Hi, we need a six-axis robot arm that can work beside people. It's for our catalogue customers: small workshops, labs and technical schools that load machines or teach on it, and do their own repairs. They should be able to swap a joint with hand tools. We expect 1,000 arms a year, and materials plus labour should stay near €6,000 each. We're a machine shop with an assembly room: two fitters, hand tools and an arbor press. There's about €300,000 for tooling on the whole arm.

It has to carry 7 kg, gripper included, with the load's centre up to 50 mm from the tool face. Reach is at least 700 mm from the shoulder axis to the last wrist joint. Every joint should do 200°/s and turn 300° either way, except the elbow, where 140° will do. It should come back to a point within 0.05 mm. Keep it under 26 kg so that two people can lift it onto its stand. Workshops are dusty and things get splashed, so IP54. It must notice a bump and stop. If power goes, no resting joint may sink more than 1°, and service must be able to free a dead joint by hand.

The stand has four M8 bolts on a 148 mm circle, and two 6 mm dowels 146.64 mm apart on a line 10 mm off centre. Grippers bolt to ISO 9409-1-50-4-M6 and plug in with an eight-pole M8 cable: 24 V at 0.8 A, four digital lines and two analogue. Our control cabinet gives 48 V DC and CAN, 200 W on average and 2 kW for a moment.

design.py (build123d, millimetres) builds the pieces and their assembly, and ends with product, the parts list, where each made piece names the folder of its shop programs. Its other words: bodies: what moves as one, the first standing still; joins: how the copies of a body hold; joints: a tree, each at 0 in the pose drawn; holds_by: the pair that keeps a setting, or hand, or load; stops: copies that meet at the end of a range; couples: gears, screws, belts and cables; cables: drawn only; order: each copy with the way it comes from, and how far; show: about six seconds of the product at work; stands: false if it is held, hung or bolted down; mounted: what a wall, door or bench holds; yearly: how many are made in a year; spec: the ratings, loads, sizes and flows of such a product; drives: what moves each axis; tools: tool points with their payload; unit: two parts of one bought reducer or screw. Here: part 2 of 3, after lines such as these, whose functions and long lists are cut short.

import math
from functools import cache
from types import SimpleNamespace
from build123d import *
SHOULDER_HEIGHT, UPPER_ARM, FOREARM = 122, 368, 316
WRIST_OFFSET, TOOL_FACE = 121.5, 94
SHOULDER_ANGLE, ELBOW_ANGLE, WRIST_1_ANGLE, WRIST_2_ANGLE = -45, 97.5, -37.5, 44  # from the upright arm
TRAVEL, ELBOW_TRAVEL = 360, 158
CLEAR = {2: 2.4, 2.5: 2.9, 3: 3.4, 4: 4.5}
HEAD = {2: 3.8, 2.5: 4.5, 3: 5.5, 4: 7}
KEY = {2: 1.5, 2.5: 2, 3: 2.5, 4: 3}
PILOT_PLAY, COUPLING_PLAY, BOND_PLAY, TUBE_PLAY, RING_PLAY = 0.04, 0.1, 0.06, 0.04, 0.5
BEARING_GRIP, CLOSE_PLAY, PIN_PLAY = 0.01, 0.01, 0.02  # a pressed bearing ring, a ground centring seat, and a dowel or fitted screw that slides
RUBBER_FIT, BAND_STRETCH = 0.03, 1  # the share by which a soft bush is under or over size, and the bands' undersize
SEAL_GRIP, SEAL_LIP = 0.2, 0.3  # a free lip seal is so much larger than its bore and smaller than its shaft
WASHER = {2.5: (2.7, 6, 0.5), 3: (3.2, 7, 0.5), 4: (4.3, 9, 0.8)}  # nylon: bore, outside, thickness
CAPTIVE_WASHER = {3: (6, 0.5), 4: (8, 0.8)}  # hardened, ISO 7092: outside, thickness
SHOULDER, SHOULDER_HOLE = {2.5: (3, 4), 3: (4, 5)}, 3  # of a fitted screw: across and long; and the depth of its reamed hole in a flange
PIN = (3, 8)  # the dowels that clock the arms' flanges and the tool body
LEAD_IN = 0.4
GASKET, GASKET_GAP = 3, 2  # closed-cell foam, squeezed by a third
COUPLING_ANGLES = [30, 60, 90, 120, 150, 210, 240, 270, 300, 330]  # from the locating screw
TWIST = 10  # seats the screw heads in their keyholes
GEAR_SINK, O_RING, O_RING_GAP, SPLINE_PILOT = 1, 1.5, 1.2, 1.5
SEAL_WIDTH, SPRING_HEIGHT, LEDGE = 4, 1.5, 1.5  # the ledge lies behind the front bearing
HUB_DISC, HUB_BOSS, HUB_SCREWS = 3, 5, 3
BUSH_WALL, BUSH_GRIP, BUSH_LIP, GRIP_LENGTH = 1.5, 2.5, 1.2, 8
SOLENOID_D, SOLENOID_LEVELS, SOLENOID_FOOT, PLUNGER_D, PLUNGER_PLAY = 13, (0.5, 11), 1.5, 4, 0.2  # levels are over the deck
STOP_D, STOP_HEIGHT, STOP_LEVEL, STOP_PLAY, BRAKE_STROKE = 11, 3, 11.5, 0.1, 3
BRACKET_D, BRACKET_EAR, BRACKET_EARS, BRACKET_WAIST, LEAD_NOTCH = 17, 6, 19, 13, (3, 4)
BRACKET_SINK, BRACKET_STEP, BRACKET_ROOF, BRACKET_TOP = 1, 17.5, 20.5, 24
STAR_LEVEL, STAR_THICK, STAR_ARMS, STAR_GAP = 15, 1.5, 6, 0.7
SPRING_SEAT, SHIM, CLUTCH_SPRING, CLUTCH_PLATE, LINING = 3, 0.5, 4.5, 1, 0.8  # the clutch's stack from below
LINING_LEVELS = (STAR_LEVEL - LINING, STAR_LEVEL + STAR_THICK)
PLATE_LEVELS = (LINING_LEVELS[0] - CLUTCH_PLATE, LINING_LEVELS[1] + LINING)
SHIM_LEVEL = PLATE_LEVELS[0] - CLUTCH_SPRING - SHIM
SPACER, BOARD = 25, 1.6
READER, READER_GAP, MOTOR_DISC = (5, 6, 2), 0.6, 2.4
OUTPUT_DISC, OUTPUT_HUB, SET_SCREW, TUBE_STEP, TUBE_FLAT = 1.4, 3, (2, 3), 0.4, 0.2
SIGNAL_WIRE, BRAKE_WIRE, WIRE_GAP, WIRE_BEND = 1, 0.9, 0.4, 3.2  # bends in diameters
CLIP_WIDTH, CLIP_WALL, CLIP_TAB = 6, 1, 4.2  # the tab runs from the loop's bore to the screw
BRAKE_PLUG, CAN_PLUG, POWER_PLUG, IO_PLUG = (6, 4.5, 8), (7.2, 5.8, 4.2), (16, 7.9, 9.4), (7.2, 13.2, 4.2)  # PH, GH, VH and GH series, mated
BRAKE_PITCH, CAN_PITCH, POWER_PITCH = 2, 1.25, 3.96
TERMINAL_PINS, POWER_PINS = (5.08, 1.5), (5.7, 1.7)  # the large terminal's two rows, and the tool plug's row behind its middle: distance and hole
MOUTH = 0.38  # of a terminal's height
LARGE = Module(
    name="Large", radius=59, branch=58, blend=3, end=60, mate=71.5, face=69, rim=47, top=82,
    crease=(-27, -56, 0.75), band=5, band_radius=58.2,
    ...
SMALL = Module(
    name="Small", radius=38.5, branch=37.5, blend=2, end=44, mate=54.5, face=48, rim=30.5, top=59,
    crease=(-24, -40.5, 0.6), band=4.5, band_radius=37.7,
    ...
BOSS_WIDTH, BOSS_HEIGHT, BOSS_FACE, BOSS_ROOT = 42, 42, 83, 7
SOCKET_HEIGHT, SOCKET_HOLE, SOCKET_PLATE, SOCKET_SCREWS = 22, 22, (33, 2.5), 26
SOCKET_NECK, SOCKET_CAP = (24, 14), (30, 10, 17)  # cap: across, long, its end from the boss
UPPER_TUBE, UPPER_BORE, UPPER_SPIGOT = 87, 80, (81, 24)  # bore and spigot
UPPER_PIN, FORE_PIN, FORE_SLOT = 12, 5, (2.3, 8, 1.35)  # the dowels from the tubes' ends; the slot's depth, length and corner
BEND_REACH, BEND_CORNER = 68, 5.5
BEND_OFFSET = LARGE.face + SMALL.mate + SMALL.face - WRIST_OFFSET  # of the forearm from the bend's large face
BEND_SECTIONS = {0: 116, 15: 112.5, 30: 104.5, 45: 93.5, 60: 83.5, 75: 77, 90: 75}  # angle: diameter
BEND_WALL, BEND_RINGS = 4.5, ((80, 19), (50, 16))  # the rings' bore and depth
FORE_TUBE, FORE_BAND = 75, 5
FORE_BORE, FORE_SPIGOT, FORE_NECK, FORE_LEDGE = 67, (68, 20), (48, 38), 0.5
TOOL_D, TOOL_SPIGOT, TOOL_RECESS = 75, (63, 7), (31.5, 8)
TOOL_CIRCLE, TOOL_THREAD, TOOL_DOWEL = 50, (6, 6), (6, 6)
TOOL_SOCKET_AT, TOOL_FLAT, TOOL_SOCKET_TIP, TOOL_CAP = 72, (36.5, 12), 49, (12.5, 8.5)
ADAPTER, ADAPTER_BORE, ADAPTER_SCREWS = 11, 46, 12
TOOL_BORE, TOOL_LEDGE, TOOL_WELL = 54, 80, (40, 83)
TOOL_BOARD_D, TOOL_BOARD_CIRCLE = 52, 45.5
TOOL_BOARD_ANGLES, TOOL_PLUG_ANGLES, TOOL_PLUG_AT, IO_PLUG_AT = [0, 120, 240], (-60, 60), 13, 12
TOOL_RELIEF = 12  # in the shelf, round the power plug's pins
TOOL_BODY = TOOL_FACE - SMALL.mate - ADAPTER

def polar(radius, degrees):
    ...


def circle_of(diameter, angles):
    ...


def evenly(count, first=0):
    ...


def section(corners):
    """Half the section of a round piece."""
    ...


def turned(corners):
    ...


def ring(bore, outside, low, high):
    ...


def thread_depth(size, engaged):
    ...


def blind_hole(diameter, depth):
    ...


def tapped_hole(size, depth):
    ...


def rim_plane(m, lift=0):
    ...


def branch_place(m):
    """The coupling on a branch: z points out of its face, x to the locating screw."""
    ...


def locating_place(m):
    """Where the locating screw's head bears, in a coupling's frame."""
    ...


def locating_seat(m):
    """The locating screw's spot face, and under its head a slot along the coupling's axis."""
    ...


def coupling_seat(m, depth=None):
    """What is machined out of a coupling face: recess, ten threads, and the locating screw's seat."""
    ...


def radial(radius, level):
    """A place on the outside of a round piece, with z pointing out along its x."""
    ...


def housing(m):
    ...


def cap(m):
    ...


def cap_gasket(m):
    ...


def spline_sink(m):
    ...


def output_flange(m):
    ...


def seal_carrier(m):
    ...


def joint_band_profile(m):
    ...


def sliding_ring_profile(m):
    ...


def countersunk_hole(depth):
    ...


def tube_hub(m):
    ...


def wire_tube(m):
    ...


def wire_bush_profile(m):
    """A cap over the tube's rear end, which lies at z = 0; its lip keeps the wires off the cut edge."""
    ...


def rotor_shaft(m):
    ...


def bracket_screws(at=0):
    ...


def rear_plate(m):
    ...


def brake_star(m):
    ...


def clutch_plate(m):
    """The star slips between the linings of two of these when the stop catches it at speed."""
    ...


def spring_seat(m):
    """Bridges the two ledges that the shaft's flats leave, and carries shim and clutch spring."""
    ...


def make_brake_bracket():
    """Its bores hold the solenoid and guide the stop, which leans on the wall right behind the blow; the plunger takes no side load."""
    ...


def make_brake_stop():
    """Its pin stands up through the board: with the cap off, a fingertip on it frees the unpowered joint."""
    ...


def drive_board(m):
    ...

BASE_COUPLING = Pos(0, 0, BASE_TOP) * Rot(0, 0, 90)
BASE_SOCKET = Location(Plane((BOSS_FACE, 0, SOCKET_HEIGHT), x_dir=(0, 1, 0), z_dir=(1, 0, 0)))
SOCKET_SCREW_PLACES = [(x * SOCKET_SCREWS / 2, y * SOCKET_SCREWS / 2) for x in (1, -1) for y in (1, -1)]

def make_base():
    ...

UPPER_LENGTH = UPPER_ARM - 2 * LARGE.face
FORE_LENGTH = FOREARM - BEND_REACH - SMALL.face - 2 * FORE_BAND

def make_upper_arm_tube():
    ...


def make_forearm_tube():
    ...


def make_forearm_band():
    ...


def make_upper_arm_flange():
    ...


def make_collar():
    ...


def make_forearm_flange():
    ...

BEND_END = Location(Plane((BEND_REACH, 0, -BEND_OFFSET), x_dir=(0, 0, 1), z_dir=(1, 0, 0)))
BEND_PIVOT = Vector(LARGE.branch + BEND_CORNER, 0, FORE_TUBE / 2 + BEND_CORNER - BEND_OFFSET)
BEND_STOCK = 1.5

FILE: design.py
def bend_body(less):
    """The quarter turn, lofted through circles that fan out from the inside corner; less takes a wall off it."""
    with BuildPart() as part:
        for angle, diameter in BEND_SECTIONS.items():
            outward = Vector(-1, 0, 0).rotate(Axis.Y, -angle)
            with BuildSketch(Plane(BEND_PIVOT + outward * (BEND_CORNER + diameter / 2), x_dir=-outward, z_dir=outward.cross(Vector(0, 1, 0)))):
                Circle(diameter / 2 - less)
        loft()
    return part.part


@cache
def bend_outside():
    with BuildPart() as part:
        add(bend_body(0))
        add(turned([(0, BEND_PIVOT.Z), (LARGE.branch, BEND_PIVOT.Z), (LARGE.branch, BEND_STOCK), (0, BEND_STOCK + 2)]))
        with Locations(BEND_END):
            add(turned([(0, BEND_PIVOT.X - BEND_REACH), (SMALL.branch, BEND_PIVOT.X - BEND_REACH), (SMALL.branch, BEND_STOCK), (0, BEND_STOCK + 1.3)]))
    return part.part


@cache
def bend_core(prints=5):
    """The sand core: the room inside, the bores of the two screw rings, and their prints."""
    (large_bore, large_deep), (small_bore, small_deep) = BEND_RINGS
    with BuildPart() as part:
        add(bend_body(BEND_WALL))
        split(bisect_by=Plane.XY.offset(-large_deep), keep=Keep.BOTTOM)
        split(bisect_by=Plane.YZ.offset(BEND_REACH - small_deep), keep=Keep.BOTTOM)
        for place, m, (bore, deep) in zip((Location(), BEND_END), (LARGE, SMALL), BEND_RINGS):
            step, floor = m.flange_d / 2 - BEND_STOCK, BEND_STOCK - m.recess
            with Locations(place):
                add(turned([(0, -deep - 3), (bore / 2 - 2, -deep - 3), (bore / 2, -deep + 2), (bore / 2, floor), (step, floor, 1.5), (step, prints), (0, prints)]))
    return part.part


def make_elbow_bend():
    with BuildPart() as part:
        add(bend_outside())
        add(bend_core(), mode=Mode.SUBTRACT)
        split(bisect_by=Plane.XY, keep=Keep.BOTTOM)
        split(bisect_by=Plane.YZ.offset(BEND_REACH), keep=Keep.BOTTOM)
        add(coupling_seat(LARGE), mode=Mode.SUBTRACT)
        with Locations(BEND_END):
            add(coupling_seat(SMALL), mode=Mode.SUBTRACT)
    return part.part


# ================================================================ tool end
ADAPTER_HOLES = circle_of(SMALL.coupling_circle, evenly(ADAPTER_SCREWS, 180 / ADAPTER_SCREWS))
ADAPTER_PIN = (SMALL.coupling_circle / 2, 0)
ADAPTER_THREAD = thread_depth(3, 12.1 - (ADAPTER - SMALL.recess))
ADAPTER_PROFILE = [(SMALL.flange_d / 2, 0, LEAD_IN), (SMALL.flange_d / 2, -SMALL.recess), (ADAPTER_BORE / 2, -SMALL.recess, 0.5), (ADAPTER_BORE / 2, -ADAPTER - 1.5, 0.5),
                   ((TOOL_BORE - PILOT_PLAY) / 2, -ADAPTER - 1.5, LEAD_IN), ((TOOL_BORE - PILOT_PLAY) / 2, -ADAPTER), (TOOL_D / 2, -ADAPTER), (TOOL_D / 2, 0, 0.2)]
TOOL_SHELF = TOOL_FACE - TOOL_LEDGE
TOOL_PROFILE = [(0, TOOL_RECESS[1]), (TOOL_RECESS[0] / 2, TOOL_RECESS[1]), (TOOL_RECESS[0] / 2, 0, 0.8), ((TOOL_SPIGOT[0] - 0.02) / 2, 0, 0.5), ((TOOL_SPIGOT[0] - 0.02) / 2, TOOL_SPIGOT[1]),
                (TOOL_D / 2, TOOL_SPIGOT[1], 0.5), (TOOL_D / 2, TOOL_BODY), (TOOL_BORE / 2, TOOL_BODY, LEAD_IN), (TOOL_BORE / 2, TOOL_SHELF), (TOOL_WELL[0] / 2, TOOL_SHELF),
                (TOOL_WELL[0] / 2, TOOL_FACE - TOOL_WELL[1]), (0, TOOL_FACE - TOOL_WELL[1])]
TOOL_SOCKET = Location(Plane((-TOOL_FLAT[0], 0, TOOL_FACE - TOOL_SOCKET_AT), x_dir=(0, 0, 1), z_dir=(-1, 0, 0)))
TOOL_BOLTS = circle_of(TOOL_CIRCLE, evenly(4, 45))
TOOL_BOARD_SCREWS = circle_of(TOOL_BOARD_CIRCLE, TOOL_BOARD_ANGLES)
TOOL_BOARD_THREAD = thread_depth(2.5, 6 - BOARD - WASHER[2.5][2])
TOOL_RELIEF_AT = polar(TOOL_PLUG_AT + POWER_PINS[0], TOOL_PLUG_ANGLES[0])


def make_adapter_ring():
    with BuildPart() as part:
        revolve(section(ADAPTER_PROFILE), Axis.Z)
        with Locations(*circle_of(SMALL.coupling_circle, COUPLING_ANGLES)):
            Hole(SMALL.screw / 2)
        with Locations(*[(x, y, -SMALL.recess) for x, y in ADAPTER_HOLES]):
            add(countersunk_hole(ADAPTER), mode=Mode.SUBTRACT)
        with Locations(ADAPTER_PIN):
            Hole((PIN[0] + PIN_PLAY) / 2)
        with Locations(locating_place(SMALL)):
            add(locating_seat(SMALL), mode=Mode.SUBTRACT)
    return part.part


def make_tool_body():
    with BuildPart() as part:
        revolve(section(TOOL_PROFILE), Axis.Z)
        with Locations(*[Pos(x, y, 0) * Rot(180, 0, 0) for x, y in TOOL_BOLTS]):
            add(tapped_hole(*TOOL_THREAD), mode=Mode.SUBTRACT)
        with Locations(Pos(-TOOL_CIRCLE / 2, 0, 0) * Rot(180, 0, 0)):
            add(blind_hole(TOOL_DOWEL[0], TOOL_DOWEL[1] + 0.6), mode=Mode.SUBTRACT)
        with Locations(*[(x, y, TOOL_BODY) for x, y in ADAPTER_HOLES]):
            add(tapped_hole(3, ADAPTER_THREAD), mode=Mode.SUBTRACT)
        with Locations((*ADAPTER_PIN, TOOL_BODY)):
            add(blind_hole(PIN[0], PIN[1] / 2 + 0.6), mode=Mode.SUBTRACT)
        with Locations(*[(x, y, TOOL_SHELF) for x, y in TOOL_BOARD_SCREWS]):
            add(tapped_hole(2.5, TOOL_BOARD_THREAD), mode=Mode.SUBTRACT)
        with Locations((*TOOL_RELIEF_AT, TOOL_SHELF)):
            Hole(TOOL_RELIEF / 2, TOOL_WELL[1] - TOOL_LEDGE)
        with Locations(TOOL_SOCKET):
            Box(TOOL_FLAT[1], TOOL_D / 2, 2, align=(Align.CENTER, Align.CENTER, Align.MIN), mode=Mode.SUBTRACT)
            Hole(8 / 2, TOOL_FLAT[0] - TOOL_BORE / 2 + 1)
    return part.part


def tool_board_outline():
    with BuildSketch() as sketch:
        Circle(TOOL_BOARD_D / 2)
    return sketch.sketch


def make_tool_board():
    with BuildPart() as part:
        extrude(tool_board_outline(), BOARD)
        with Locations(*TOOL_BOARD_SCREWS):
            Hole(2.7 / 2)
        with Locations(tool_plug_places()[0] * Pos(-POWER_PINS[0], 0)):
            with GridLocations(0, POWER_PITCH, 1, 2):
                Hole(POWER_PINS[1] / 2)
    return part.part


# ================================================================ bought: screws and standoffs
# All screws but those of the caps go in with threadlocker, as does the brake stop; coupling, arm, gear and spline screws are class 10.9 or better
def keyed(corners, key, top, depth):
    """A round screw with a hexagon socket in its head."""
    with BuildPart() as part:
        revolve(section(corners), Axis.Z)
        with BuildSketch(Plane.XY.offset(top)):
            RegularPolygon(key / 2, 6, major_radius=False)
        extrude(amount=-depth, mode=Mode.SUBTRACT)
    return part.part


def shank(size, length):
    return [(0, -length), (size / 2, -length, 0.12 * size)]


def cap_screw(size, length):  # ISO 4762
    return keyed([*shank(size, length), (size / 2, 0), (HEAD[size] / 2, 0), (HEAD[size] / 2, size, 0.1 * size), (0, size)], KEY[size], size, 0.55 * size)


def button_screw(size, length):  # ISO 7380
    r, high = 0.95 * size, 0.55 * size
    return keyed([*shank(size, length), (size / 2, 0), (r, 0), (r, 0.15 * high), (0.9 * r, 0.45 * high), (0.7 * r, 0.78 * high), (0.45 * r, high), (0, high)], size / 2 + 0.5, high, 0.35 * size)


def countersunk_screw(length):  # ISO 10642 M3
    return keyed([*shank(3, length), (1.5, -1.86), (3.36, 0), (0, 0)], 2, 0, 1.2)


def hex_screw(size, length):  # ISO 10644, with a captive washer that bridges the keyhole's slot
    outside, thick = CAPTIVE_WASHER[size]
    with BuildPart() as part:
        with BuildSketch(Plane.XY.offset(thick)):
            RegularPolygon(HEAD[size] / 2, 6, major_radius=False)
        extrude(amount={3: 2, 4: 2.8}[size])
        revolve(section([*shank(size, length - thick), (size / 2, 0), (outside / 2, 0), (outside / 2, thick), (0, thick)]), Axis.Z)
    return part.part


def fitted_screw(size, length):  # with a ground shoulder
    r, long = (SHOULDER[size][0] - PIN_PLAY) / 2, SHOULDER[size][1]
    return keyed([*shank(size, length), (size / 2, -long), (r, -long, 0.1), (r, 0), (HEAD[size] / 2, 0), (HEAD[size] / 2, size, 0.1 * size), (0, size)], KEY[size], size, 0.55 * size)


def dowel():  # ISO 2338
    return turned([(0, 0), (PIN[0] / 2, 0, 0.3), (PIN[0] / 2, PIN[1], 0.3), (0, PIN[1])])


def set_screw(size, length):  # ISO 4026
    return keyed([*shank(size, length), (size / 2, 0), (0, 0)], 0.45 * size, 0, 0.75 * size)


def washer(size):
    bore, outside, thick = WASHER[size]
    return ring(bore, outside, 0, thick)


def circlip(m):  # DIN 471
    groove, thick, back, lug = m.clip
    with BuildPart() as part:
        with BuildSketch():
            with Locations((0, back / 4)):
                Circle(groove / 2 + 0.75 * back)
            with Locations((0, -groove / 2 - lug)):
                RectangleRounded(2.4 * lug, 2 * lug, 1, align=(Align.CENTER, Align.MIN))
            Circle(groove / 2, mode=Mode.SUBTRACT)
            Rectangle(lug / 2, groove, align=(Align.CENTER, Align.MAX), mode=Mode.SUBTRACT)
            with Locations(*[(side * 0.7 * lug, -groove / 2 - 0.55 * lug) for side in (1, -1)]):
                Circle(0.22 * lug, mode=Mode.SUBTRACT)
        extrude(amount=thick)
    return part.part


def snap_ring(m):  # for a bore, type SB
    groove, thick, wide = m.snap_ring
    with BuildPart() as part:
        add(ring(groove - 2 * wide, groove, 0, thick))
        Box(groove, 3 * wide, 2 * thick, align=(Align.MIN, Align.CENTER, Align.CENTER), mode=Mode.SUBTRACT)
    return part.part


def standoff(size, length):
    with BuildPart() as part:
        with BuildSketch():
            RegularPolygon(HEAD[size] / 2, 6, major_radius=False)
        extrude(amount=length)
        revolve(section([*shank(size, size + 2), (size / 2, 0), (0, 0)]), Axis.Z)
        with Locations((0, 0, length)):
            Hole(size / 2, 2.5 * size)
    return part.part


# ================================================================ bought: reducer, motor, bearings, seals
def gear_race(m):
    """The crossed roller race: its radius, and its middle from the outer ring's front."""
    return m.o_ring / 2 - 0.5, m.gear_length / 2 - 1.5


def gear_ring(m):
    """Outer bearing ring with the hat-shaped flexspline."""
    (race, middle), cup, back = gear_race(m), m.wave_d / 2 + 0.1, m.gear_length
    mouth = 2.5 - m.spline_length
    with BuildPart() as part:
        revolve(section([(race, 0), (m.gear_d / 2 - 0.01, 0, 0.3), (m.gear_d / 2 - 0.01, back, 0.5), (cup, back, 0.4), (cup, mouth), (cup + 0.6, mouth), (cup + 0.6, back - 0.6),
                         (race, back - 0.6), (race, middle + 2), (race + 2, middle), (race, middle - 2)]), Axis.Z)
        with Locations(*circle_of(m.gear_circle, m.gear_angles)):
            Hole(CLEAR[m.screw] / 2)
    return part.part


def gear_output(m):
    """Circular spline with the inner bearing ring."""
    (race, middle), teeth, front = gear_race(m), m.wave_d / 2 + 0.8, -m.spline_length
    race -= 0.1
    with BuildPart() as part:
        revolve(section([(m.spline_pilot / 2, front), (m.spline_d / 2, front, 0.3), (m.spline_d / 2, 0), (race, 0), (race, middle - 2), (race + 2, middle), (race, middle + 2),
                         (race, m.gear_length - 3), (teeth + 2, m.gear_length - 3), (teeth + 2, 2), (teeth, 2), (teeth, front + 2), (m.spline_pilot / 2, front + 2)]), Axis.Z)
        with Locations(*[(x, y, front) for x, y in circle_of(m.spline_circle, evenly(m.spline_screws))]):
            Hole(m.screw / 2, m.spline_length + 1)
    return part.part


def wave_generator(m):
    size, floor, seat = m.wave_screw[0], m.wave_floor - m.wave_face, m.shaft_front - m.wave_face
    well, pilot = (m.wave_circle + HEAD[size] + 1) / 2, (m.bearing[0] + BEARING_GRIP + CLOSE_PLAY) / 2
    with BuildPart() as part:
        revolve(section([(well, 0), (m.wave_d / 2, 0, 0.5), (m.wave_d / 2, seat + 2, 0.5), (pilot, seat + 2, 0.3), (pilot, seat), (m.shaft_bore / 2, seat), (m.shaft_bore / 2, floor), (well, floor)]), Axis.Z)
        with PolarLocations(m.wave_circle / 2, 4):
            Hole(CLEAR[size] / 2)
    return part.part


def stator(m):
    bore, back, coil = m.stator_bore / 2, (m.stator_d - BOND_PLAY) / 2, m.stator_d / 2 - 2.6
    return turned([(bore, 0), (bore + 1, 0), (bore + 1, -m.winding, 1.5), (coil, -m.winding, 1.5), (coil, 0), (back, 0), (back, m.stack), (coil, m.stack),
                   (coil, m.stack + m.winding, 1.5), (bore + 1, m.stack + m.winding, 1.5), (bore + 1, m.stack), (bore, m.stack)])


def magnet_rotor(m):
    return ring(m.magnet_seat, m.stator_bore - 1, 0, m.stack)


def ball_race(bore, outside, width, play=0):
    """From one face of a bearing to the other, along the inner ring's land and raceway."""
    land = bore / 2 + 0.16 * (outside - bore) + play
    return [(land, 0), (land, 0.36 * width), (land - 0.06 * width, width / 2), (land, 0.64 * width), (land, width)]


def inner_ring(bore, outside, width):
    return turned([(bore / 2, 0), *ball_race(bore, outside, width), (bore / 2, width)])


def outer_ring(bore, outside, width):
    return turned([(outside / 2, 0, 0.3), *ball_race(bore, outside, width, 0.06), (outside / 2, width, 0.3)])


def lip_seal(shaft, outside):
    r, o = (shaft - SEAL_LIP) / 2, (outside + SEAL_GRIP) / 2
    return turned([(r + 0.8, 0), (o, 0, 0.3), (o, SEAL_WIDTH), (o - 0.9, SEAL_WIDTH), (o - 0.9, 1), (r + 1.5, 1), (r + 1.1, SEAL_WIDTH - 0.4), (r + 0.4, SEAL_WIDTH - 0.4), (r, SEAL_WIDTH - 1.2)])


def o_ring(m):
    with BuildPart() as part:
        Torus((m.o_ring + O_RING) / 2, O_RING / 2)
    return part.part


def grommet(m):  # slit along its length, which is left out
    bore, outside = m.lead_hole[1] / 2 - 1.1, m.lead_hole[1] / 2 * (1 + RUBBER_FIT)
    return turned([(bore, -m.plate_thick - m.plate_pilot), (outside, -m.plate_thick - m.plate_pilot, 0.4), (outside, 0), (outside + 1, 0), (outside + 1, 1, 0.4), (bore, 1, 0.4)])


def wave_spring(bore, outside, strip, waves, height=SPRING_HEIGHT, turns=1):
    """Drawn a tenth into what it presses on, at both ends; its turns lie crest to crest."""
    pitch = (height + 0.2 - strip / 2) / turns
    rise = pitch - strip / 2
    rim = lambda d: Edge.make_spline([(*polar(d / 2, a), rise * math.sin(math.radians(waves * a / 2)) ** 2) for a in evenly(8 * waves)], periodic=True)
    with BuildPart() as part:
        for k in range(turns):
            with Locations(Pos(0, 0, k * pitch) * Rot(0, 0, k * 180 / waves)):
                add(Solid.extrude(Face.make_surface_from_curves(rim(bore - 1 - k), rim(outside + 1 + k)), (0, 0, strip)))
        add(ring(bore, outside, -1, height + 1), mode=Mode.INTERSECT)
    return part.part


def clutch_spring(m):
    return wave_spring(*m.clutch_spring, 4, CLUTCH_SPRING, 3)


def lining(m):
    return ring(m.shaft_end + 0.5, m.clutch_d, 0, LINING)


def bearing_spring(m):
    return wave_spring(*m.bearing_spring, 3)


# ================================================================ bought: brake, encoders, plugs and sockets
ARMATURE = (6.8, 4)


def make_solenoid():
    (low, high), can, room = SOLENOID_LEVELS, (SOLENOID_D - BOND_PLAY) / 2, SOLENOID_FOOT + ARMATURE[1] + BRAKE_STROKE
    rod, core = (PLUNGER_D + PLUNGER_PLAY) / 2, (ARMATURE[0] + PLUNGER_PLAY) / 2
    return turned([(0, low), (can, low), (can, high, 0.4), (rod, high), (rod, room), (core, room), (core, SOLENOID_FOOT), (0, SOLENOID_FOOT)])


def make_plunger():  # drawn pulled in, the brake released
    back, top = SOLENOID_FOOT + ARMATURE[1], STOP_LEVEL + STOP_HEIGHT
    return turned([(0, SOLENOID_FOOT), (ARMATURE[0] / 2, SOLENOID_FOOT), (ARMATURE[0] / 2, back), (PLUNGER_D / 2, back), (PLUNGER_D / 2, STOP_LEVEL), (1.5, STOP_LEVEL), (1.5, top, 0.3), (0, top)])


def motor_disc(m):
    bore, high = m.shaft_end / 2, m.shaft_rear - m.clip_top
    return turned([(bore, 0, 0.3), (bore + 2.5, 0), (bore + 2.5, high - MOTOR_DISC), (m.motor_disc / 2, high - MOTOR_DISC), (m.motor_disc / 2, high), (bore, high)])


def set_screw_place(m):
    """In the hub of the output's encoder ring, with its tip on the wire tube's flat."""
    return Location(Plane((0, m.tube_seat / 2 - TUBE_FLAT + SET_SCREW[1], OUTPUT_DISC + OUTPUT_HUB / 2), z_dir=(0, 1, 0)))


def output_disc(m):
    bore, hub, high = m.tube_seat / 2, m.tube_seat / 2 + SET_SCREW[1], OUTPUT_DISC + OUTPUT_HUB
    with BuildPart() as part:
        revolve(section([(bore, 0), (m.output_disc_d / 2, 0), (m.output_disc_d / 2, OUTPUT_DISC), (hub, OUTPUT_DISC), (hub, high, 0.2), (bore, high)]), Axis.Z)
        with Locations(set_screw_place(m) * Pos(0, 0, 1)):
            Hole(SET_SCREW[0] / 2, SET_SCREW[1] + 2)
    return part.part


WIRES = {"red": (True, 1), "black": (True, -1), "blue": (False, 1), "white": (False, -1)}  # power or CAN, and its side of the pair


def lane(gauge, power, side):
    """Where a wire lies in the bundle of four; gauge is the power wires' diameter."""
    across = (gauge + SIGNAL_WIRE) / 4 + WIRE_GAP / 2
    return (-across, side * (gauge + WIRE_GAP) / 2) if power else (across, side * (SIGNAL_WIRE + WIRE_GAP) / 2)


def wire_grip(m, gauge):
    """A slit rubber insert. Pressed into the tube's front end it closes on the four wires, and the twist ends there."""
    r = m.tube[1] / 2 * (1 + RUBBER_FIT)
    with BuildPart() as part:
        revolve(section([(0, -BUSH_LIP), (m.tube[0] / 2, -BUSH_LIP, 0.3), (m.tube[0] / 2, 0), (r, 0), (r, GRIP_LENGTH, LEAD_IN), (0, GRIP_LENGTH)]), Axis.Z)
        for power, side in WIRES.values():
            with Locations(lane(gauge, power, side)):
                Hole((gauge if power else SIGNAL_WIRE) / 2)
    return part.part


def clip_bore(gauge):
    return round(2 * math.hypot(*lane(gauge, True, 1)) + gauge + 0.05, 1)


def clip_eye(gauge):
    """The middle of a wire clip's loop, from its screw; the wires run along y."""
    return Pos(-clip_bore(gauge) / 2 - CLIP_TAB, 0, clip_bore(gauge) / 2 + CLIP_WALL)


def wire_clip(gauge):  # a P-clip, drawn shut
    eye = clip_eye(gauge).position
    with BuildPart() as part:
        with BuildSketch(Plane.XZ):
            with Locations((eye.X, 0)):
                Rectangle(CLIP_WIDTH / 2 - eye.X, 2 * CLIP_WALL, align=Align.MIN)
            with Locations((eye.X, eye.Z)):
                Circle(eye.Z)
                Circle(eye.Z - CLIP_WALL, mode=Mode.SUBTRACT)
        extrude(amount=CLIP_WIDTH / 2, both=True)
        Hole(3.2 / 2)
    return part.part


def block(size):
    with BuildPart() as part:
        Box(*size, align=(Align.CENTER, Align.CENTER, Align.MIN))
    return part.part


def terminal(m):  # two screw clamps, their mouths toward +x
    deep, wide, high = m.terminal
    with BuildPart() as part:
        add(block(m.terminal))
        chamfer(part.edges().group_by(Axis.Z)[-1].filter_by(Axis.Y), 0.15 * deep)
        with Locations(*[(0, y, high) for y in (wide / 4, -wide / 4)]):
            Hole(0.18 * wide, 1.5)
        with Locations(*[Pos(deep / 2, y, MOUTH * high) * Rot(0, 90, 0) for y in (wide / 4, -wide / 4)]):
            Hole(m.power_wire / 2 + 0.15, 1)
    return part.part


def upright_plug(size):  # a header with its keyed plug in it, drawn as one
    long, wide, high = size
    with BuildPart() as part:
        add(block((long, wide, 0.72 * high)))
        add(block((long - 0.8, wide - 1.2, high)))
        with Locations((0, 0.6, 0)):
            add(block((1.6, wide - 1.2, 0.9 * high)))
    return part.part


def side_plug(size):  # the same, lying, with its wires toward +x
    long, wide, high = size
    with BuildPart() as part:
        with Locations((-1, 0, 0)):
            add(block((long - 2, wide, high)))
        with Locations((0, 0, 0.5)):
            add(block((long, wide - 0.8, high - 1)))
    return part.part


# Both sockets come with a gasket under their flange, which is drawn as part of it
def make_base_socket():
    with BuildPart() as part:
        with BuildSketch():
            RectangleRounded(SOCKET_PLATE[0], SOCKET_PLATE[0], 3)
            with Locations(*SOCKET_SCREW_PLACES):
                Circle(CLEAR[3] / 2, mode=Mode.SUBTRACT)
        extrude(amount=SOCKET_PLATE[1])
        neck, tip = SOCKET_NECK[0] / 2, SOCKET_NECK[1]
        revolve(section([(0, -12), (SOCKET_HOLE / 2 - 0.3, -12, 0.5), (SOCKET_HOLE / 2 - 0.3, 0), (neck, 0), (neck, tip, 0.5), (neck - 2, tip), (neck - 2, 5), (0, 5)]), Axis.Z)
        with BuildSketch(Plane.XY.offset(5)):
            with GridLocations(0, 9, 1, 2):  # 48 V and return
                Circle(1.8)
            with Locations((6, 0), (-6, 2), (-6, -2)):  # earth, which lies on the shell and through the screws on the base; CAN high and low
                Circle(1)
        extrude(amount=7)
    return part.part


def dust_cap(outside, length, thread, depth, flutes):
    with BuildPart() as part:
        revolve(section([(thread / 2, 0), (outside / 2, 0, 0.5), (outside / 2, length, 1), (0, length), (0, depth), (thread / 2, depth)]), Axis.Z)
        with BuildSketch():
            with PolarLocations(outside / 2, flutes):
                Rectangle(0.45, 0.45, rotation=45)
        extrude(amount=length - 1.5, mode=Mode.SUBTRACT)
    return part.part


TOOL_CAP_LEVEL = TOOL_SOCKET_TIP - TOOL_FLAT[0] - TOOL_CAP[1]


def make_tool_socket():  # IEC 61076-2-104: M8 x 1 for the tool's cable, M8 x 0.5 into the body
    return turned([(0, -8), (4, -8, 0.4), (4, 0), (5.5, 0), (5.5, TOOL_CAP_LEVEL, 0.3), (4, TOOL_CAP_LEVEL), (4, TOOL_CAP_LEVEL + 5, 0.3), (3, TOOL_CAP_LEVEL + 5), (3, 3), (0, 3)])


# ================================================================ the made pieces of the two module sizes
def make_large_housing():
    return housing(LARGE)


def make_small_housing():
    return housing(SMALL)


def make_large_cap():
    return cap(LARGE)

def make_small_cap():
    return cap(SMALL)


def make_large_cap_gasket():
    return cap_gasket(LARGE)


def make_small_cap_gasket():
    return cap_gasket(SMALL)


def make_large_output_flange():
    return output_flange(LARGE)


def make_small_output_flange():
    return output_flange(SMALL)


def make_large_seal_carrier():
    return seal_carrier(LARGE)


def make_small_seal_carrier():
    return seal_carrier(SMALL)


def make_large_joint_band():
    return turned(joint_band_profile(LARGE))


def make_small_joint_band():
    return turned(joint_band_profile(SMALL))


def make_large_sliding_ring():
    return turned(sliding_ring_profile(LARGE))


def make_small_sliding_ring():
    return turned(sliding_ring_profile(SMALL))


def make_large_tube_hub():
    return tube_hub(LARGE)


def make_small_tube_hub():
    return tube_hub(SMALL)


def make_large_wire_tube():
    return wire_tube(LARGE)


def make_small_wire_tube():
    return wire_tube(SMALL)


def make_large_wire_bush():
    return turned(wire_bush_profile(LARGE))


def make_small_wire_bush():
    return turned(wire_bush_profile(SMALL))


def make_large_rotor_shaft():
    return rotor_shaft(LARGE)


def make_small_rotor_shaft():
    return rotor_shaft(SMALL)


def make_large_rear_plate():
    return rear_plate(LARGE)


def make_small_rear_plate():
    return rear_plate(SMALL)


def make_large_brake_star():
    return brake_star(LARGE)


def make_small_brake_star():
    return brake_star(SMALL)


def make_large_clutch_plate():
    return clutch_plate(LARGE)


def make_small_clutch_plate():
    return clutch_plate(SMALL)


def make_large_spring_seat():
    return spring_seat(LARGE)


def make_small_spring_seat():
    return spring_seat(SMALL)


def make_large_drive_board():
    return drive_board(LARGE)


def make_small_drive_board():
    return drive_board(SMALL)


# ================================================================ where everything stands
def coupled_to_output(m, output):
    """The frame of the module whose branch is coupled to that output."""
    return output * Pos(0, 0, -m.mate) * branch_place(m).inverse()


# J: a module's housing; O: its output
J1, O1 = Pos(0, 0, SHOULDER_HEIGHT) * Rot(0, 0, -90), BASE_COUPLING * Pos(0, 0, LARGE.mate)
O2 = J1 * branch_place(LARGE) * Pos(0, 0, LARGE.mate)
J2 = O2 * Rot(0, 0, SHOULDER_ANGLE)
J3 = J2 * Pos(UPPER_ARM, 0, 0) * Rot(0, 0, 180)
O3 = J3 * Rot(0, 0, 180 + ELBOW_ANGLE)
BEND = O3 * Pos(0, 0, -LARGE.mate)
J4 = BEND * Pos(FOREARM, 0, -BEND_OFFSET) * Rot(0, 180, 0)
O4 = J4 * Rot(0, 0, WRIST_1_ANGLE)
J5 = coupled_to_output(SMALL, O4)
O5 = J5 * Rot(0, 0, WRIST_2_ANGLE)
J6 = O6 = coupled_to_output(SMALL, O5)
TOOL_COUPLING, TOOL = O6 * Pos(0, 0, -SMALL.mate), O6 * Pos(0, 0, -TOOL_FACE)
TOOL_BOARD = TOOL * Pos(0, 0, TOOL_SHELF + WASHER[2.5][2])

LINKS = ["base", "shoulder", "upper arm", "forearm", "wrist 1", "wrist 2", "tool"]
JOINTS = [SimpleNamespace(name=f"J{k + 1}", m=m, frame=frame, output=output, branch=frame * branch_place(m), angle=angle, travel=travel, speed=speed,
                          on=LINKS[k], moves=LINKS[k + 1], case=LINKS[k + (k < 2)], driven=LINKS[k + (k >= 2)],
                          rotor=f"J{k + 1} rotor", brake=f"J{k + 1} brake", clutch=f"J{k + 1} clutch", harness=LARGE if k < 2 else SMALL, elbow=k == 2)
          for k, (m, frame, output, angle, travel, speed) in enumerate([
              (LARGE, J1, O1, 0, TRAVEL, 223), (LARGE, J2, O2, SHOULDER_ANGLE, TRAVEL, 223), (LARGE, J3, O3, ELBOW_ANGLE, ELBOW_TRAVEL, 223),
              (SMALL, J4, O4, WRIST_1_ANGLE, TRAVEL, 237), (SMALL, J5, O5, WRIST_2_ANGLE, TRAVEL, 237), (SMALL, J6, O6, 0, TRAVEL, 237)])]
PLACES, BODIES, JOINS = {}, {link: [] for link in LINKS}, []
UP, DOWN, EAST, WEST, OVER = (0, 0, 1), (0, 0, -1), (1, 0, 0), (-1, 0, 0), Rot(180, 0, 0)


def fit(piece, body, *places):
    """Stands copies of a piece on a body, and gives their names."""
    before = len(PLACES.setdefault(piece, []))
    PLACES[piece] += places
    names = [f"{piece}-{before + k + 1}" for k in range(len(places))]
    BODIES.setdefault(body, []).extend(names)
    return names


def join(how, holder, *held):
    JOINS.extend([name, holder[0], how] for names in held for name in names)


def point(frame, at=(0, 0, 0)):
    return [round(v, 4) for v in (frame * Pos(*at)).position]


def way(frame, along=UP):
    return [round(v, 6) for v in ((frame * Pos(*along)).position - frame.position).normalized()]


def put(names, frame, along=UP, travel=40, **more):
    return {"put": names, "from": way(frame, along), "travel": travel, **more}


def group(name, *steps):
    return {"group": name, "steps": list(steps)}


def twisted(name, coupling, side, j=None):
    """A keyhole coupling: the group that holds the flange (side 1) or the screws (side -1) comes straight, then twists home.
    Meanwhile the band of module j waits on its barrel, and the sliding ring is parked in the band's place, which opens the gap for the spanner."""
    parked = {"aside": j.parked} if j else {}
    return put(["@" + name], coupling, (0, 0, side), 40, turn={"at": point(coupling), "axis": way(coupling), "angle": -side * TWIST}, **parked)


def on_board(x, y, turn=0):
    return Pos(x, y, BOARD) * Rot(0, 0, turn)


def terminal_places(m):
    """On the board: the terminals toward the branch and toward the tube; the large board has a third, small one behind the wrist's fuse."""
    return [on_board(*at) for at in m.terminal_at]


def reader_places(m):
    """On the board: the motor's read head below it, and the output's two above, whose mean cancels the ring's run-out; each lies the same way to the ring's tracks."""
    return [Pos((READER[0] - m.motor_disc) / 2, 0, 0) * OVER, *[on_board(*polar((m.output_disc_d - READER[0]) / 2, angle), angle) for angle in evenly(2)]]


def clip_place(m):
    """On the board, under its second screw."""
    return on_board(*polar(m.spacer_circle / 2, m.spacer_angles[1]), m.spacer_angles[1])


def build_module(j):
    """Stands the pieces of one module, and gives the steps that build it and the steps that close it."""
    m, J, O = j.m, j.frame, j.output
    own = lambda piece, body, *places: fit(f"{m.name} {piece}", body, *places)
    level = lambda z, frame=J: frame * Pos(0, 0, z)
    about = lambda places, z, frame=J, turn=Location(): [frame * Pos(x, y, z) * turn for x, y in places]
    bearings, board_frame = (level(m.front_bearing), level(m.rear_bearing)), level(m.board_level)

    case = own("housing", j.case, J)
    shaft_seal, snap = own("shaft seal", j.case, level(m.seal_floor) * OVER), own("snap ring", j.case, level(m.snap_level))
    outer, inner = own("bearing outer ring", j.case, *bearings), own("bearing inner ring", j.rotor, *bearings)
    j.stator, j.magnet = own("stator", j.case, level(m.stack_level)), own("magnet rotor", j.rotor, level(m.stack_level))
    shaft = own("rotor shaft", j.rotor, level(m.shaft_front))
    guide = level(m.shaft_rear - m.tube_bearing[2])
    guide_outer, guide_inner = own("tube bearing outer ring", j.rotor, guide), own("tube bearing inner ring", j.driven, guide)
    spring = own("wave spring", j.case, level(m.rear_bearing + m.bearing[2] - 0.1))
    plate = own("rear plate", j.case, level(m.plate_seat))
    sleeve = own("grommet", j.case, J * Pos(0, -m.lead_hole[0], m.deck))
    plate_screws = own("plate screw", j.case, *about(circle_of(m.plate_circle, m.plate_angles), m.deck))

    seal_ring = own("O-ring", j.case, level(m.gear_seat + O_RING_GAP / 2))
    j.flexspline, j.spline = own("flexspline", j.case, level(m.gear_face)), own("circular spline", j.driven, level(m.gear_face, O))
    j.wave = own("wave generator", j.rotor, level(m.wave_face))
    wave_screws = own("wave screw", j.rotor, *about(circle_of(m.wave_circle, evenly(4)), m.wave_floor, turn=OVER))
    carrier = own("seal carrier", j.case, level(m.gear_face - m.carrier_height))
    output_seal = own("output seal", j.case, level(m.gear_face - SEAL_WIDTH - 0.5))
    gear_screws = own("gear screw", j.case, *about(circle_of(m.gear_circle, m.gear_angles), m.gear_face - m.carrier_height + m.carrier_sink, turn=OVER))
    band, slider = own("joint band", j.case, level(-m.end - m.band)), own("sliding ring", j.case, level(0.1 - m.mate))
    flange, hub = own("output flange", j.driven, level(m.flange_face, O)), own("tube hub", j.driven, level(m.flange_face, O))
    spline_screws = own("spline screw", j.driven, *about(circle_of(m.spline_circle, evenly(m.spline_screws)), m.flange_face + spline_sink(m), O, OVER))
    hub_screws = fit("Hub screw", j.driven, *about(circle_of(m.hub_circle, evenly(HUB_SCREWS)), m.flange_face + 0.09, O, OVER))
    tube, bush = own("wire tube", j.driven, level(m.flange_face, O)), own("wire bush", j.driven, level(m.tube_rear, O))
    grip = fit(f"{'Elbow' if j.elbow else m.name} wire grip", j.driven, level(m.flange_face, O))
    j.ring_on = put(slider, J, UP if j.case == j.moves else DOWN)
    j.parked = {slider[0]: [m.band * v for v in way(J)]}
    j.band_home = {**put(band, J, UP, 3 * m.band), "along": carrier[0]}

    j.solenoid_frame = J * Pos(0, m.solenoid_at, m.deck)
    j.solenoid, j.plunger = fit("Solenoid", j.case, j.solenoid_frame), fit("Plunger", j.brake, j.solenoid_frame)
    stop, bracket = fit("Brake stop", j.brake, level(STOP_LEVEL, j.solenoid_frame)), fit("Brake bracket", j.case, j.solenoid_frame)
    ear_screws = fit("Bracket screw", j.case, *about(bracket_screws(), BRACKET_STEP, j.solenoid_frame))
    seat, shim = own("spring seat", j.rotor, level(m.deck + SHIM_LEVEL - SPRING_SEAT)), own("clutch shim", j.rotor, level(m.deck + SHIM_LEVEL))
    waves, j.star = own("clutch spring", j.rotor, level(m.deck + SHIM_LEVEL + SHIM - 0.1)), own("brake star", j.clutch, level(m.deck + STAR_LEVEL) * Rot(0, 0, 90))  # a gap faces the stop
    plates = own("clutch plate", j.rotor, *[level(m.deck + z) for z in PLATE_LEVELS])
    j.linings = own("clutch lining", j.rotor, *[level(m.deck + z) for z in LINING_LEVELS])
    clip = own("circlip", j.rotor, level(m.clip_level) * Rot(0, 0, 90))
    fast_disc, slow_disc = own("motor encoder ring", j.rotor, level(m.clip_top)), own("output encoder ring", j.driven, level(m.output_disc, O))
    disc_screw_place = level(m.output_disc, O) * set_screw_place(m)
    disc_screw = fit("Encoder set screw", j.driven, disc_screw_place)
    spacers = fit("Board spacer", j.case, *about(circle_of(m.spacer_circle, m.spacer_angles), m.deck))
    board = own("drive board", j.case, board_frame)
    readers = fit("Encoder read head", j.case, *[board_frame * place for place in reader_places(m)])
    terminals = [fit(f"{size.name} power terminal", j.case, board_frame * place)[0] for size, place in zip((m, m, SMALL), terminal_places(m))]
    plugs = fit("CAN plug", j.case, *[board_frame * on_board(*at) for at in m.can_at])
    plugs += own("motor plug", j.case, board_frame * on_board(*m.motor_plug_at)) + fit("Brake plug", j.case, board_frame * on_board(*m.brake_plug_at))
    board_screws = fit("Board screw", j.case, *about(circle_of(m.spacer_circle, m.spacer_angles[:1] + m.spacer_angles[2:]), m.board_level + BOARD))
    wire_holder = fit(f"{j.harness.name} wire clip", j.case, board_frame * clip_place(m))
    board_screws += fit("Clip screw", j.case, board_frame * clip_place(m) * Pos(0, 0, 2 * CLIP_WALL))
    posts = own("cap standoff", j.case, *about(circle_of(m.cap_circle, m.cap_angles), m.deck))
    gasket = own("cap gasket", j.case, J * Location(rim_plane(m, (GASKET_GAP - GASKET) / 2)))
    lid = own("cap", j.case, J)
    lid_washers = own("sealing washer", j.case, *about(circle_of(m.cap_circle, m.cap_angles), m.cap_floor))
    lid_screws = own("cap screw", j.case, *about(circle_of(m.cap_circle, m.cap_angles), m.cap_floor + WASHER[m.screw][2]))

    join("press", case, shaft_seal)
    join("press", shaft, inner, guide_outer)
    join("press", plate, sleeve)
    join("press", carrier, output_seal, band)  # the band is stretched on and holds by its own tension
    join("press", tube, bush, grip)
    join("snap", shaft, clip)  # circlip and snap ring are sprung in with pliers
    join("snap", case, snap)
    join("glue", case, j.stator)
    join("glue", shaft, j.magnet, fast_disc)  # the encoder ring with a compound that a puller breaks cold, to get at the clutch
    join("glue", tube, hub, guide_inner)  # the compound in the bearing centres the tube and keeps the grease in
    join("glue", bracket, j.solenoid)
    JOINS.extend([ring, carrier_plate, "glue"] for ring, carrier_plate in zip(j.linings, plates))
    # Liquid gasket closes the faces between reducer and seal carrier, between spline, flange and hub, and those of the couplings
    join("solder", board, readers, terminals, plugs)

    deep = m.top + m.end
    j.steps = [
        put(case, J), put([outer[0], inner[0]], J, DOWN), put(snap, J, DOWN), put(j.stator, J, UP, deep),
        group(j.rotor, put(shaft, J), put(j.magnet, J, UP, deep), put([outer[1], inner[1]], J, UP, 50), put(guide_outer + guide_inner, J, UP, 15)),
        # A sleeve backs the front bearing's inner ring while the rotor is pressed in.
        put(["@" + j.rotor], J, UP, deep + 20), put(spring, J, UP, 60), put(plate, J, UP, 60), put(plate_screws + sleeve, J, UP, 60),
        put(shaft_seal + seal_ring, J, DOWN), put(j.flexspline + j.spline + j.wave, J, DOWN), put(wave_screws, J, DOWN),
        group(f"{j.name} carrier", put(carrier, J), put(output_seal, J, UP, 15)), put([f"@{j.name} carrier"], J, DOWN), put(gear_screws, J, DOWN),
        put(flange, J, DOWN), put(spline_screws, J, DOWN),
        group(f"{j.name} tube", put(tube, J), put(hub, J, DOWN, 20)), put([f"@{j.name} tube"], J, DOWN, deep + 20), put(hub_screws, J, DOWN),
        group(j.brake, put(j.solenoid + j.plunger, J), put(stop, J, UP, 10), put(bracket, J)), put(["@" + j.brake], J, UP, 50), put(ear_screws, J, UP, 50),
        # The shim is chosen so that the star slips at its torque, within a tenth.
        *[put(names, J) for names in (seat, shim, waves, plates[:1], j.linings[:1], j.star, j.linings[1:], plates[1:], clip, fast_disc)], put(spacers + posts, J, UP, 50),
        group(f"{j.name} board", put(board, J), put(readers[:1], J, DOWN, 10), put(readers[1:] + terminals + plugs, J, UP, 25)),
        put([f"@{j.name} board"], J), put(wire_holder, J), put(board_screws, J),
        # The module's harness is threaded from the front, with its CAN plug on, before the grip goes in.
        put(slow_disc, J, UP, 25), put(disc_screw, disc_screw_place, UP, 8), put(bush, J, UP, 20), put(grip, J, DOWN, 15)]
    j.closing = [put(gasket, J, UP, 60), put(lid, J, UP, 70), put(lid_washers, J, UP, 20), put(lid_screws, J, UP, 20)]


def standing_screws(piece, m, body, coupling, level=0):
    """The step that stands the ten screws in a coupling face."""
    return put(fit(piece, body, *[coupling * Pos(x, y, level) for x, y in circle_of(m.coupling_circle, COUPLING_ANGLES)]), coupling, UP, 20)


def locating_screw(m, body, coupling):
    place = coupling * locating_place(m)
    return put(fit(f"{m.name} locating screw", body, place), place, UP, 15)


def build_arm():
    """Stands every piece, and gives the order of assembly."""
    for j in JOINTS:
        build_module(j)
    j1, j2, j3, j4, j5, j6 = JOINTS
    here, bend_end = Location(), BEND * BEND_END

    base = [put(fit("Base", "base", here), here), standing_screws("Large coupling screw", LARGE, "base", BASE_COUPLING)]
    # J1's harness is led out through the socket's hole as J1 comes down, and joined to the socket outside; its spare length lies in the base and isn't drawn
    base_socket = [put(fit("Base socket", "base", BASE_SOCKET), BASE_SOCKET),
                   put(fit("Socket screw", "base", *[BASE_SOCKET * Pos(x, y, SOCKET_PLATE[1]) for x, y in SOCKET_SCREW_PLACES]), BASE_SOCKET),
                   put(fit("Base socket cap", "base", BASE_SOCKET * Pos(0, 0, SOCKET_CAP[2] - SOCKET_CAP[1])), BASE_SOCKET)]

    upper_tube = fit("Upper arm tube", "upper arm", j2.branch)
    upper_flanges = fit("Upper arm flange", "upper arm", *[j.branch * Pos(0, 0, -LARGE.recess) for j in (j2, j3)])
    collars = fit("Collar", "upper arm", j2.branch, j3.branch)
    upper_pins = fit("Dowel", "upper arm", *[j.branch * radial(UPPER_TUBE / 2 - PIN[1], UPPER_PIN) for j in (j2, j3)])
    join("glue", upper_tube, upper_flanges)
    JOINS.extend([pin, flange, "press"] for pin, flange in zip(upper_pins, upper_flanges))  # while the glue is wet
    pushed_back = [{collar: [60 * v for v in way(j.branch)]} for j, collar in zip((j2, j3), collars)]
    upper_arm = group("upper arm", put(upper_tube, here), *[put([name], j.branch, DOWN) for names in (collars, upper_flanges) for name, j in zip(names, (j2, j3))],
                      *[put([pin], j.branch, EAST, 12, aside=aside) for pin, j, aside in zip(upper_pins, (j2, j3), pushed_back)])
    arm_screws = [{**standing_screws("Arm screw", LARGE, "upper arm", j.branch), "aside": aside} for j, aside in zip((j2, j3), pushed_back)]

    bend = group("bend", put(fit("Elbow bend", "forearm", BEND), here), standing_screws("Large coupling screw", LARGE, "forearm", BEND),
                 standing_screws("Small coupling screw", SMALL, "forearm", bend_end, FORE_LEDGE))
    fore_ends = (bend_end, j4.branch)
    fore_tube = fit("Forearm tube", "forearm", bend_end * Pos(0, 0, FORE_BAND))
    fore_flanges = fit("Forearm flange", "forearm", *[end * Pos(0, 0, -SMALL.recess) for end in fore_ends])
    fore_bands = fit("Forearm band", "forearm", *fore_ends)
    join("glue", fore_tube, fore_flanges)
    JOINS.extend([band, flange, "press"] for band, flange in zip(fore_bands, fore_flanges))  # stretched on
    fore_pins = fit("Dowel", "forearm", *[end * radial(FORE_SPIGOT[0] / 2 + FORE_SLOT[0] - FORE_SLOT[2] - PIN[1], FORE_BAND + FORE_PIN) for end in fore_ends])
    JOINS.extend([pin, flange, "press"] for pin, flange in zip(fore_pins, fore_flanges))
    forearm = group("forearm", put(fore_tube, here), *[step for flange, pin, end in zip(fore_flanges, fore_pins, fore_ends) for step in (
        group(f"pinned {flange}", put([flange], end), put([pin], end, EAST, 12)), put([f"@pinned {flange}"], end, DOWN))])
    bands_home = [{**put([band], end, UP, 3 * FORE_BAND), "along": flange} for band, flange, end in zip(fore_bands, fore_flanges, fore_ends)]

    tool_board = fit("Tool board", "tool", TOOL_BOARD)
    tool_plugs = [fit(piece, "tool", TOOL_BOARD * place)[0] for piece, place in zip(("Tool plug", "CAN plug", "Tool IO plug"), (*tool_plug_places(), IO_PLUG_PLACE))]
    tool_body, tool_pin = fit("Tool body", "tool", TOOL), fit("Dowel", "tool", TOOL * Pos(*ADAPTER_PIN, TOOL_BODY - PIN[1] / 2))
    join("solder", tool_board, tool_plugs)
    join("press", tool_body, tool_pin)
    socket = TOOL * TOOL_SOCKET
    tool = group("tool end", put(tool_body, TOOL), put(tool_pin, TOOL),
                 put(fit("Tool board washer", "tool", *[TOOL * Pos(x, y, TOOL_SHELF) for x, y in TOOL_BOARD_SCREWS]), TOOL),
                 group("tool board", put(tool_board, TOOL), put(tool_plugs, TOOL, UP, 10)), put(["@tool board"], TOOL),
                 put(fit("Tool board screw", "tool", *[TOOL_BOARD * Pos(x, y, BOARD) for x, y in TOOL_BOARD_SCREWS]), TOOL),
                 put(fit("Tool socket", "tool", socket), socket), put(fit("Tool socket cap", "tool", socket * Pos(0, 0, TOOL_CAP_LEVEL)), socket),
                 put(fit("Adapter ring", "tool", TOOL_COUPLING), TOOL),
                 put(fit("Adapter screw", "tool", *[TOOL_COUPLING * Pos(x, y, -SMALL.recess - 0.09) for x, y in ADAPTER_HOLES]), TOOL),
                 standing_screws("Tool coupling screw", SMALL, "tool", TOOL_COUPLING))

    j1.steps.append(standing_screws("Large coupling screw", LARGE, j1.case, j1.branch))
    for j in (j4, j5, j6):
        j.steps.append(standing_screws("Small coupling screw", SMALL, j.case, j.branch, FORE_LEDGE * (j is j4)))
    module = lambda j: group(j.name, *j.steps)
    # The coupling screws stand half a turn loose for the twist. After the fitted locating screw, an open-ended torque spanner
    # tightens them through the gap, M4 to 4 N m and M3 to 1.7 N m. Only then does the band, stretched on beforehand, slide home.
    # A sliding ring is loose until its coupling is shut, so no module is carried with one: J1's and J2's are laid on the face
    # that the module comes down on, and the others go over the seal carrier once their module is fast on the arm.
    return [*base, module(j1), j1.ring_on, twisted("J1", BASE_COUPLING, 1, j1), locating_screw(LARGE, "base", BASE_COUPLING), j1.band_home, *base_socket,
            module(j2), j2.ring_on, twisted("J2", j1.branch, 1, j2), locating_screw(LARGE, j1.case, j1.branch), j2.band_home,
            upper_arm, put(["@upper arm"], j2.branch), locating_screw(LARGE, j2.case, j2.branch), arm_screws[0],
            module(j3), put(["@J3"], j3.branch, DOWN), locating_screw(LARGE, j3.case, j3.branch), arm_screws[1],
            bend, j3.ring_on, twisted("bend", BEND, -1, j3), locating_screw(LARGE, "forearm", BEND), j3.band_home,
            forearm, twisted("forearm", bend_end, 1), locating_screw(SMALL, "forearm", bend_end), bands_home[0],
            module(j4), twisted("J4", j4.branch, -1), locating_screw(SMALL, j4.case, j4.branch), bands_home[1],
            *[step for j, before in ((j5, j4), (j6, j5))
              for step in (module(j), before.ring_on, twisted(j.name, j.branch, -1, before), locating_screw(SMALL, j.case, j.branch), before.band_home)],
            tool, j6.ring_on, twisted("tool end", TOOL_COUPLING, -1, j6), locating_screw(SMALL, "tool", TOOL_COUPLING), j6.band_home,
            *[step for j in JOINTS for step in j.closing]]


def tool_plug_places():
    """On the tool board: power and CAN, their wires toward the centre."""
    return [on_board(*polar(TOOL_PLUG_AT, angle), angle + 180) for angle in TOOL_PLUG_ANGLES]


IO_PLUG_PLACE = on_board(-IO_PLUG_AT, 0, 180)
ORDER = build_arm()


# ================================================================ wiring
def station(body, frame, at, along):
    return [body, point(frame, at), way(frame, along)]


def backward(stations):
    return [[body, at, [-v for v in along]] for body, at, along in reversed(stations)]


def pole(size, pitch, side, share=0.5):
    """Where a wire enters a terminal or plug whose mouth looks along x. On every one of them red and blue (side 1) lie at -y, on pin 1."""
    return size[0] / 2, -side * pitch / 2, share * size[2]


def clamp(m, side):
    return pole(m.terminal, m.terminal[1] / 2, side, MOUTH)


def twisting(body, frame, at, length, turn):
    """A wire of the bundle, which runs along the frame's z and turns on the way."""
    return [station(body, frame * Rot(0, 0, turn * k / 4), (*at, length * k / 4), UP) for k in range(5)]


def slack_loop(j):
    """Frames along the bundle, with its CAN pair below: out of the tube, in a falling turn over the board, and through the clip."""
    m, gauge, heading = j.m, j.harness.power_wire, j.m.spacer_angles[1] + 90
    eye = Pos(0, 0, m.board_level) * clip_place(m) * clip_eye(gauge)
    centre = (eye * Pos(-m.slack_loop, -CLIP_WIDTH / 2)).position
    start = math.degrees(math.atan2(centre.Y, centre.X) - math.asin(m.slack_loop / math.hypot(centre.X, centre.Y)))
    foot, bend = Pos(0, 0, m.tube_rear + BUSH_LIP - 2.5) * Rot(0, 0, start), WIRE_BEND * gauge + lane(gauge, True, 1)[0]
    drop, length = foot.position.Z + bend - centre.Z, m.slack_loop * math.radians(heading - start)
    frames = [foot, foot * Pos(bend, 0, bend) * Rot(0, 90, 0)]
    for share in (0, 0.25, 0.5, 0.75, 1):
        high, slope = drop * (1 + math.cos(math.pi * share)) / 2, math.degrees(math.atan(drop / length * math.pi / 2 * math.sin(math.pi * share)))
        frames.append(Pos(centre) * Rot(0, 0, start + share * (heading - start)) * Pos(0, -m.slack_loop, high) * Rot(0, 90 + slope, 0))
    return [*frames, frames[-1] * Pos(0, 0, CLIP_WIDTH)]


def through_tube(j, power, side):
    """From the grip in the output flange up the wire tube, which takes the joint's twist, and round the slack loop to the board."""
    m, at, loop = j.m, lane(j.harness.power_wire, power, side), [j.frame * frame for frame in slack_loop(j)]
    front, board = j.output * Pos(0, 0, m.flange_face), j.frame * Pos(0, 0, m.board_level)
    top = front.inverse() * loop[0]
    place, end = (terminal_places(m)[1 + j.elbow], clamp(j.harness, side)) if power else (on_board(*m.can_at[1]), pole(CAN_PLUG, CAN_PITCH, side))
    return [station(j.driven, front, (*at, -BUSH_LIP), UP), *twisting(j.driven, front * Pos(0, 0, GRIP_LENGTH), at, top.position.Z - 2 * GRIP_LENGTH, top.orientation.Z),
            *[station(j.case, frame, (*at, 0), UP) for frame in loop], station(j.case, board * place, end, WEST)]


def through_branch(j, power, side):
    """From the middle of the branch through its window, up beside the motor and round the board's edge."""
    m, (z, y), board = j.m, lane(j.m.power_wire, power, side), j.frame * Pos(0, 0, j.m.board_level)
    x, entry = m.way + z, m.face - m.recess - BUSH_LIP - 3
    at, end = (m.terminal_at[0], clamp(m, side)) if power else (m.can_at[0], pole(CAN_PLUG, CAN_PITCH, side))
    place, reach = board * on_board(*at), (x - at[0]) / math.cos(math.radians(at[2]))
    bend = reach - end[0] if power else 4 * SIGNAL_WIRE
    return [station(j.case, j.frame, (entry, -y, z), WEST), station(j.case, j.frame, (x, -y, z + entry - x), UP), station(j.case, place, (reach, end[1], end[2] - bend), UP),
            *[station(j.case, place, (far, *end[1:]), WEST) for far in ([] if power else [reach - bend]) + [end[0]]]]


def harness_wires(colour):
    """One wire of each of the seven harnesses. Each pair makes half a turn in the upper arm, and the whole bundle in the forearm."""
    (power, side), (j1, j2, j3, j4, j5, j6) = WIRES[colour], JOINTS
    tube, branch = lambda j: through_tube(j, power, side), lambda j: through_branch(j, power, side)
    thick, thin = LARGE.power_wire, SMALL.power_wire
    x, y = lane(thick, power, side)
    socket = [station("base", Location(), (at, 2 * x, SOCKET_HEIGHT - y), WEST) for at in (BOSS_FACE - 12, 16)]
    upper_arm = [station("upper arm", j2.branch, (5 * x + 2 * y, 0, UPPER_LENGTH / 2), UP)]
    x, y = lane(thin, power, side)
    forearm = twisting("forearm", BEND * BEND_END * Pos(0, 0, -30), (x, -y), FORE_LENGTH, 180)
    end = pole(POWER_PLUG, POWER_PITCH, side) if power else pole(CAN_PLUG, CAN_PITCH, side)
    plug, bend = TOOL_BOARD * tool_plug_places()[not power], 5
    tool = [station("tool", plug, (end[0] + bend, end[1], end[2] + bend), DOWN), station("tool", plug, end, WEST)]
    runs = [(thick, socket + tube(j1)), (thick, backward(branch(j1)) + tube(j2)), (thick, backward(branch(j2)) + upper_arm + branch(j3)),
            (thin, backward(tube(j3)) + forearm + branch(j4)), (thin, backward(tube(j4)) + branch(j5)), (thin, backward(tube(j5)) + branch(j6)), (thin, backward(tube(j6)) + tool)]
    return [{"d": d if power else SIGNAL_WIRE, "finish": f"{colour} plastic", "through": stations} for d, stations in runs]


def module_wires(j):
    """Three motor phases and the solenoid's two leads: each rises through a notch in the board's edge to a plug on top."""
    m, on = j.m, lambda at, along: station(j.case, j.frame, at, along)
    mouth, top, north = m.motor_plug[0] / 2 - m.motor_plug_at[1], m.board_level + BOARD, (0, 1, 0)
    level = top + m.motor_plug[2] / 2
    phases = [{"d": m.motor_wire, "finish": f"{colour} plastic", "through": [
        *[on((k * (m.motor_wire + 0.1), -m.lead_hole[0], z), UP) for z in (m.stack_level + m.stack + m.winding, m.deck + 1)],
        on((k * m.motor_pins[0], -m.way, level - m.way + mouth), UP), on((k * m.motor_pins[0], -mouth, level), north)]} for k, colour in ((-1, "yellow"), (0, "green"), (1, "brown"))]
    plug, bend = Vector(*m.brake_plug_at, top + BRAKE_PLUG[2]), 4
    across = Vector(plug.X, plug.Y - m.way).normalized()
    leads = [{"d": BRAKE_WIRE, "finish": f"{colour} plastic", "through": [
        on((k * BRAKE_WIRE / 2, m.solenoid_at + SOLENOID_D / 2, m.deck + LEAD_NOTCH[1] / 2), north), on((k * BRAKE_WIRE / 2, m.way - bend, m.deck + LEAD_NOTCH[1] / 2), north),
        on((k * BRAKE_PITCH / 2, m.way, m.deck + LEAD_NOTCH[1] / 2 + bend), UP), on((k * BRAKE_PITCH / 2, m.way, plug.Z), UP),
        on(((k * BRAKE_PITCH + plug.X) / 2, (m.way + plug.Y) / 2, plug.Z + bend), tuple(across)), on((plug.X + k * BRAKE_PITCH / 2, plug.Y, plug.Z), DOWN)]}
        for k, colour in ((-1, "red"), (1, "black"))]
    return phases + leads


# The tool socket's eight fine wires are drawn as one bundle
TOOL_CABLE = {"d": 2.4, "finish": "grey plastic", "through": [station("tool", TOOL_BOARD * IO_PLUG_PLACE, (IO_PLUG[0] / 2, 0, IO_PLUG[2] / 2), EAST),
                                                              station("tool", TOOL * TOOL_SOCKET, (0, 0, -8), UP)]}


def copies(name, piece):
    return [place * piece for place in PLACES[name]]


if __name__ == "__main__":
    assembly = Compound(children=[
        *copies("Base", make_base()),  # Base
        *copies("Upper arm tube", make_upper_arm_tube()),  # Upper arm tube
        *copies("Upper arm flange", make_upper_arm_flange()),  # Upper arm flange
        *copies("Collar", make_collar()),  # Collar
        *copies("Elbow bend", make_elbow_bend()),  # Elbow bend
        *copies("Forearm tube", make_forearm_tube()),  # Forearm tube
        *copies("Forearm flange", make_forearm_flange()),  # Forearm flange
        *copies("Forearm band", make_forearm_band()),  # Forearm band
        *copies("Adapter ring", make_adapter_ring()),  # Adapter ring
        *copies("Tool body", make_tool_body()),  # Tool body
        *copies("Tool board", make_tool_board()),  # Tool board
        *copies("Brake stop", make_brake_stop()),  # Brake stop
        *copies("Brake bracket", make_brake_bracket()),  # Brake bracket
        *copies("Large housing", make_large_housing()),  # Large housing
        *copies("Large cap", make_large_cap()),  # Large cap
        *copies("Large cap gasket", make_large_cap_gasket()),  # Large cap gasket
        *copies("Large output flange", make_large_output_flange()),  # Large output flange
        *copies("Large seal carrier", make_large_seal_carrier()),  # Large seal carrier
        *copies("Large joint band", make_large_joint_band()),  # Large joint band
        *copies("Large sliding ring", make_large_sliding_ring()),  # Large sliding ring
        *copies("Large tube hub", make_large_tube_hub()),  # Large tube hub
        *copies("Large wire tube", make_large_wire_tube()),  # Large wire tube
        *copies("Large wire bush", make_large_wire_bush()),  # Large wire bush
        *copies("Large rotor shaft", make_large_rotor_shaft()),  # Large rotor shaft
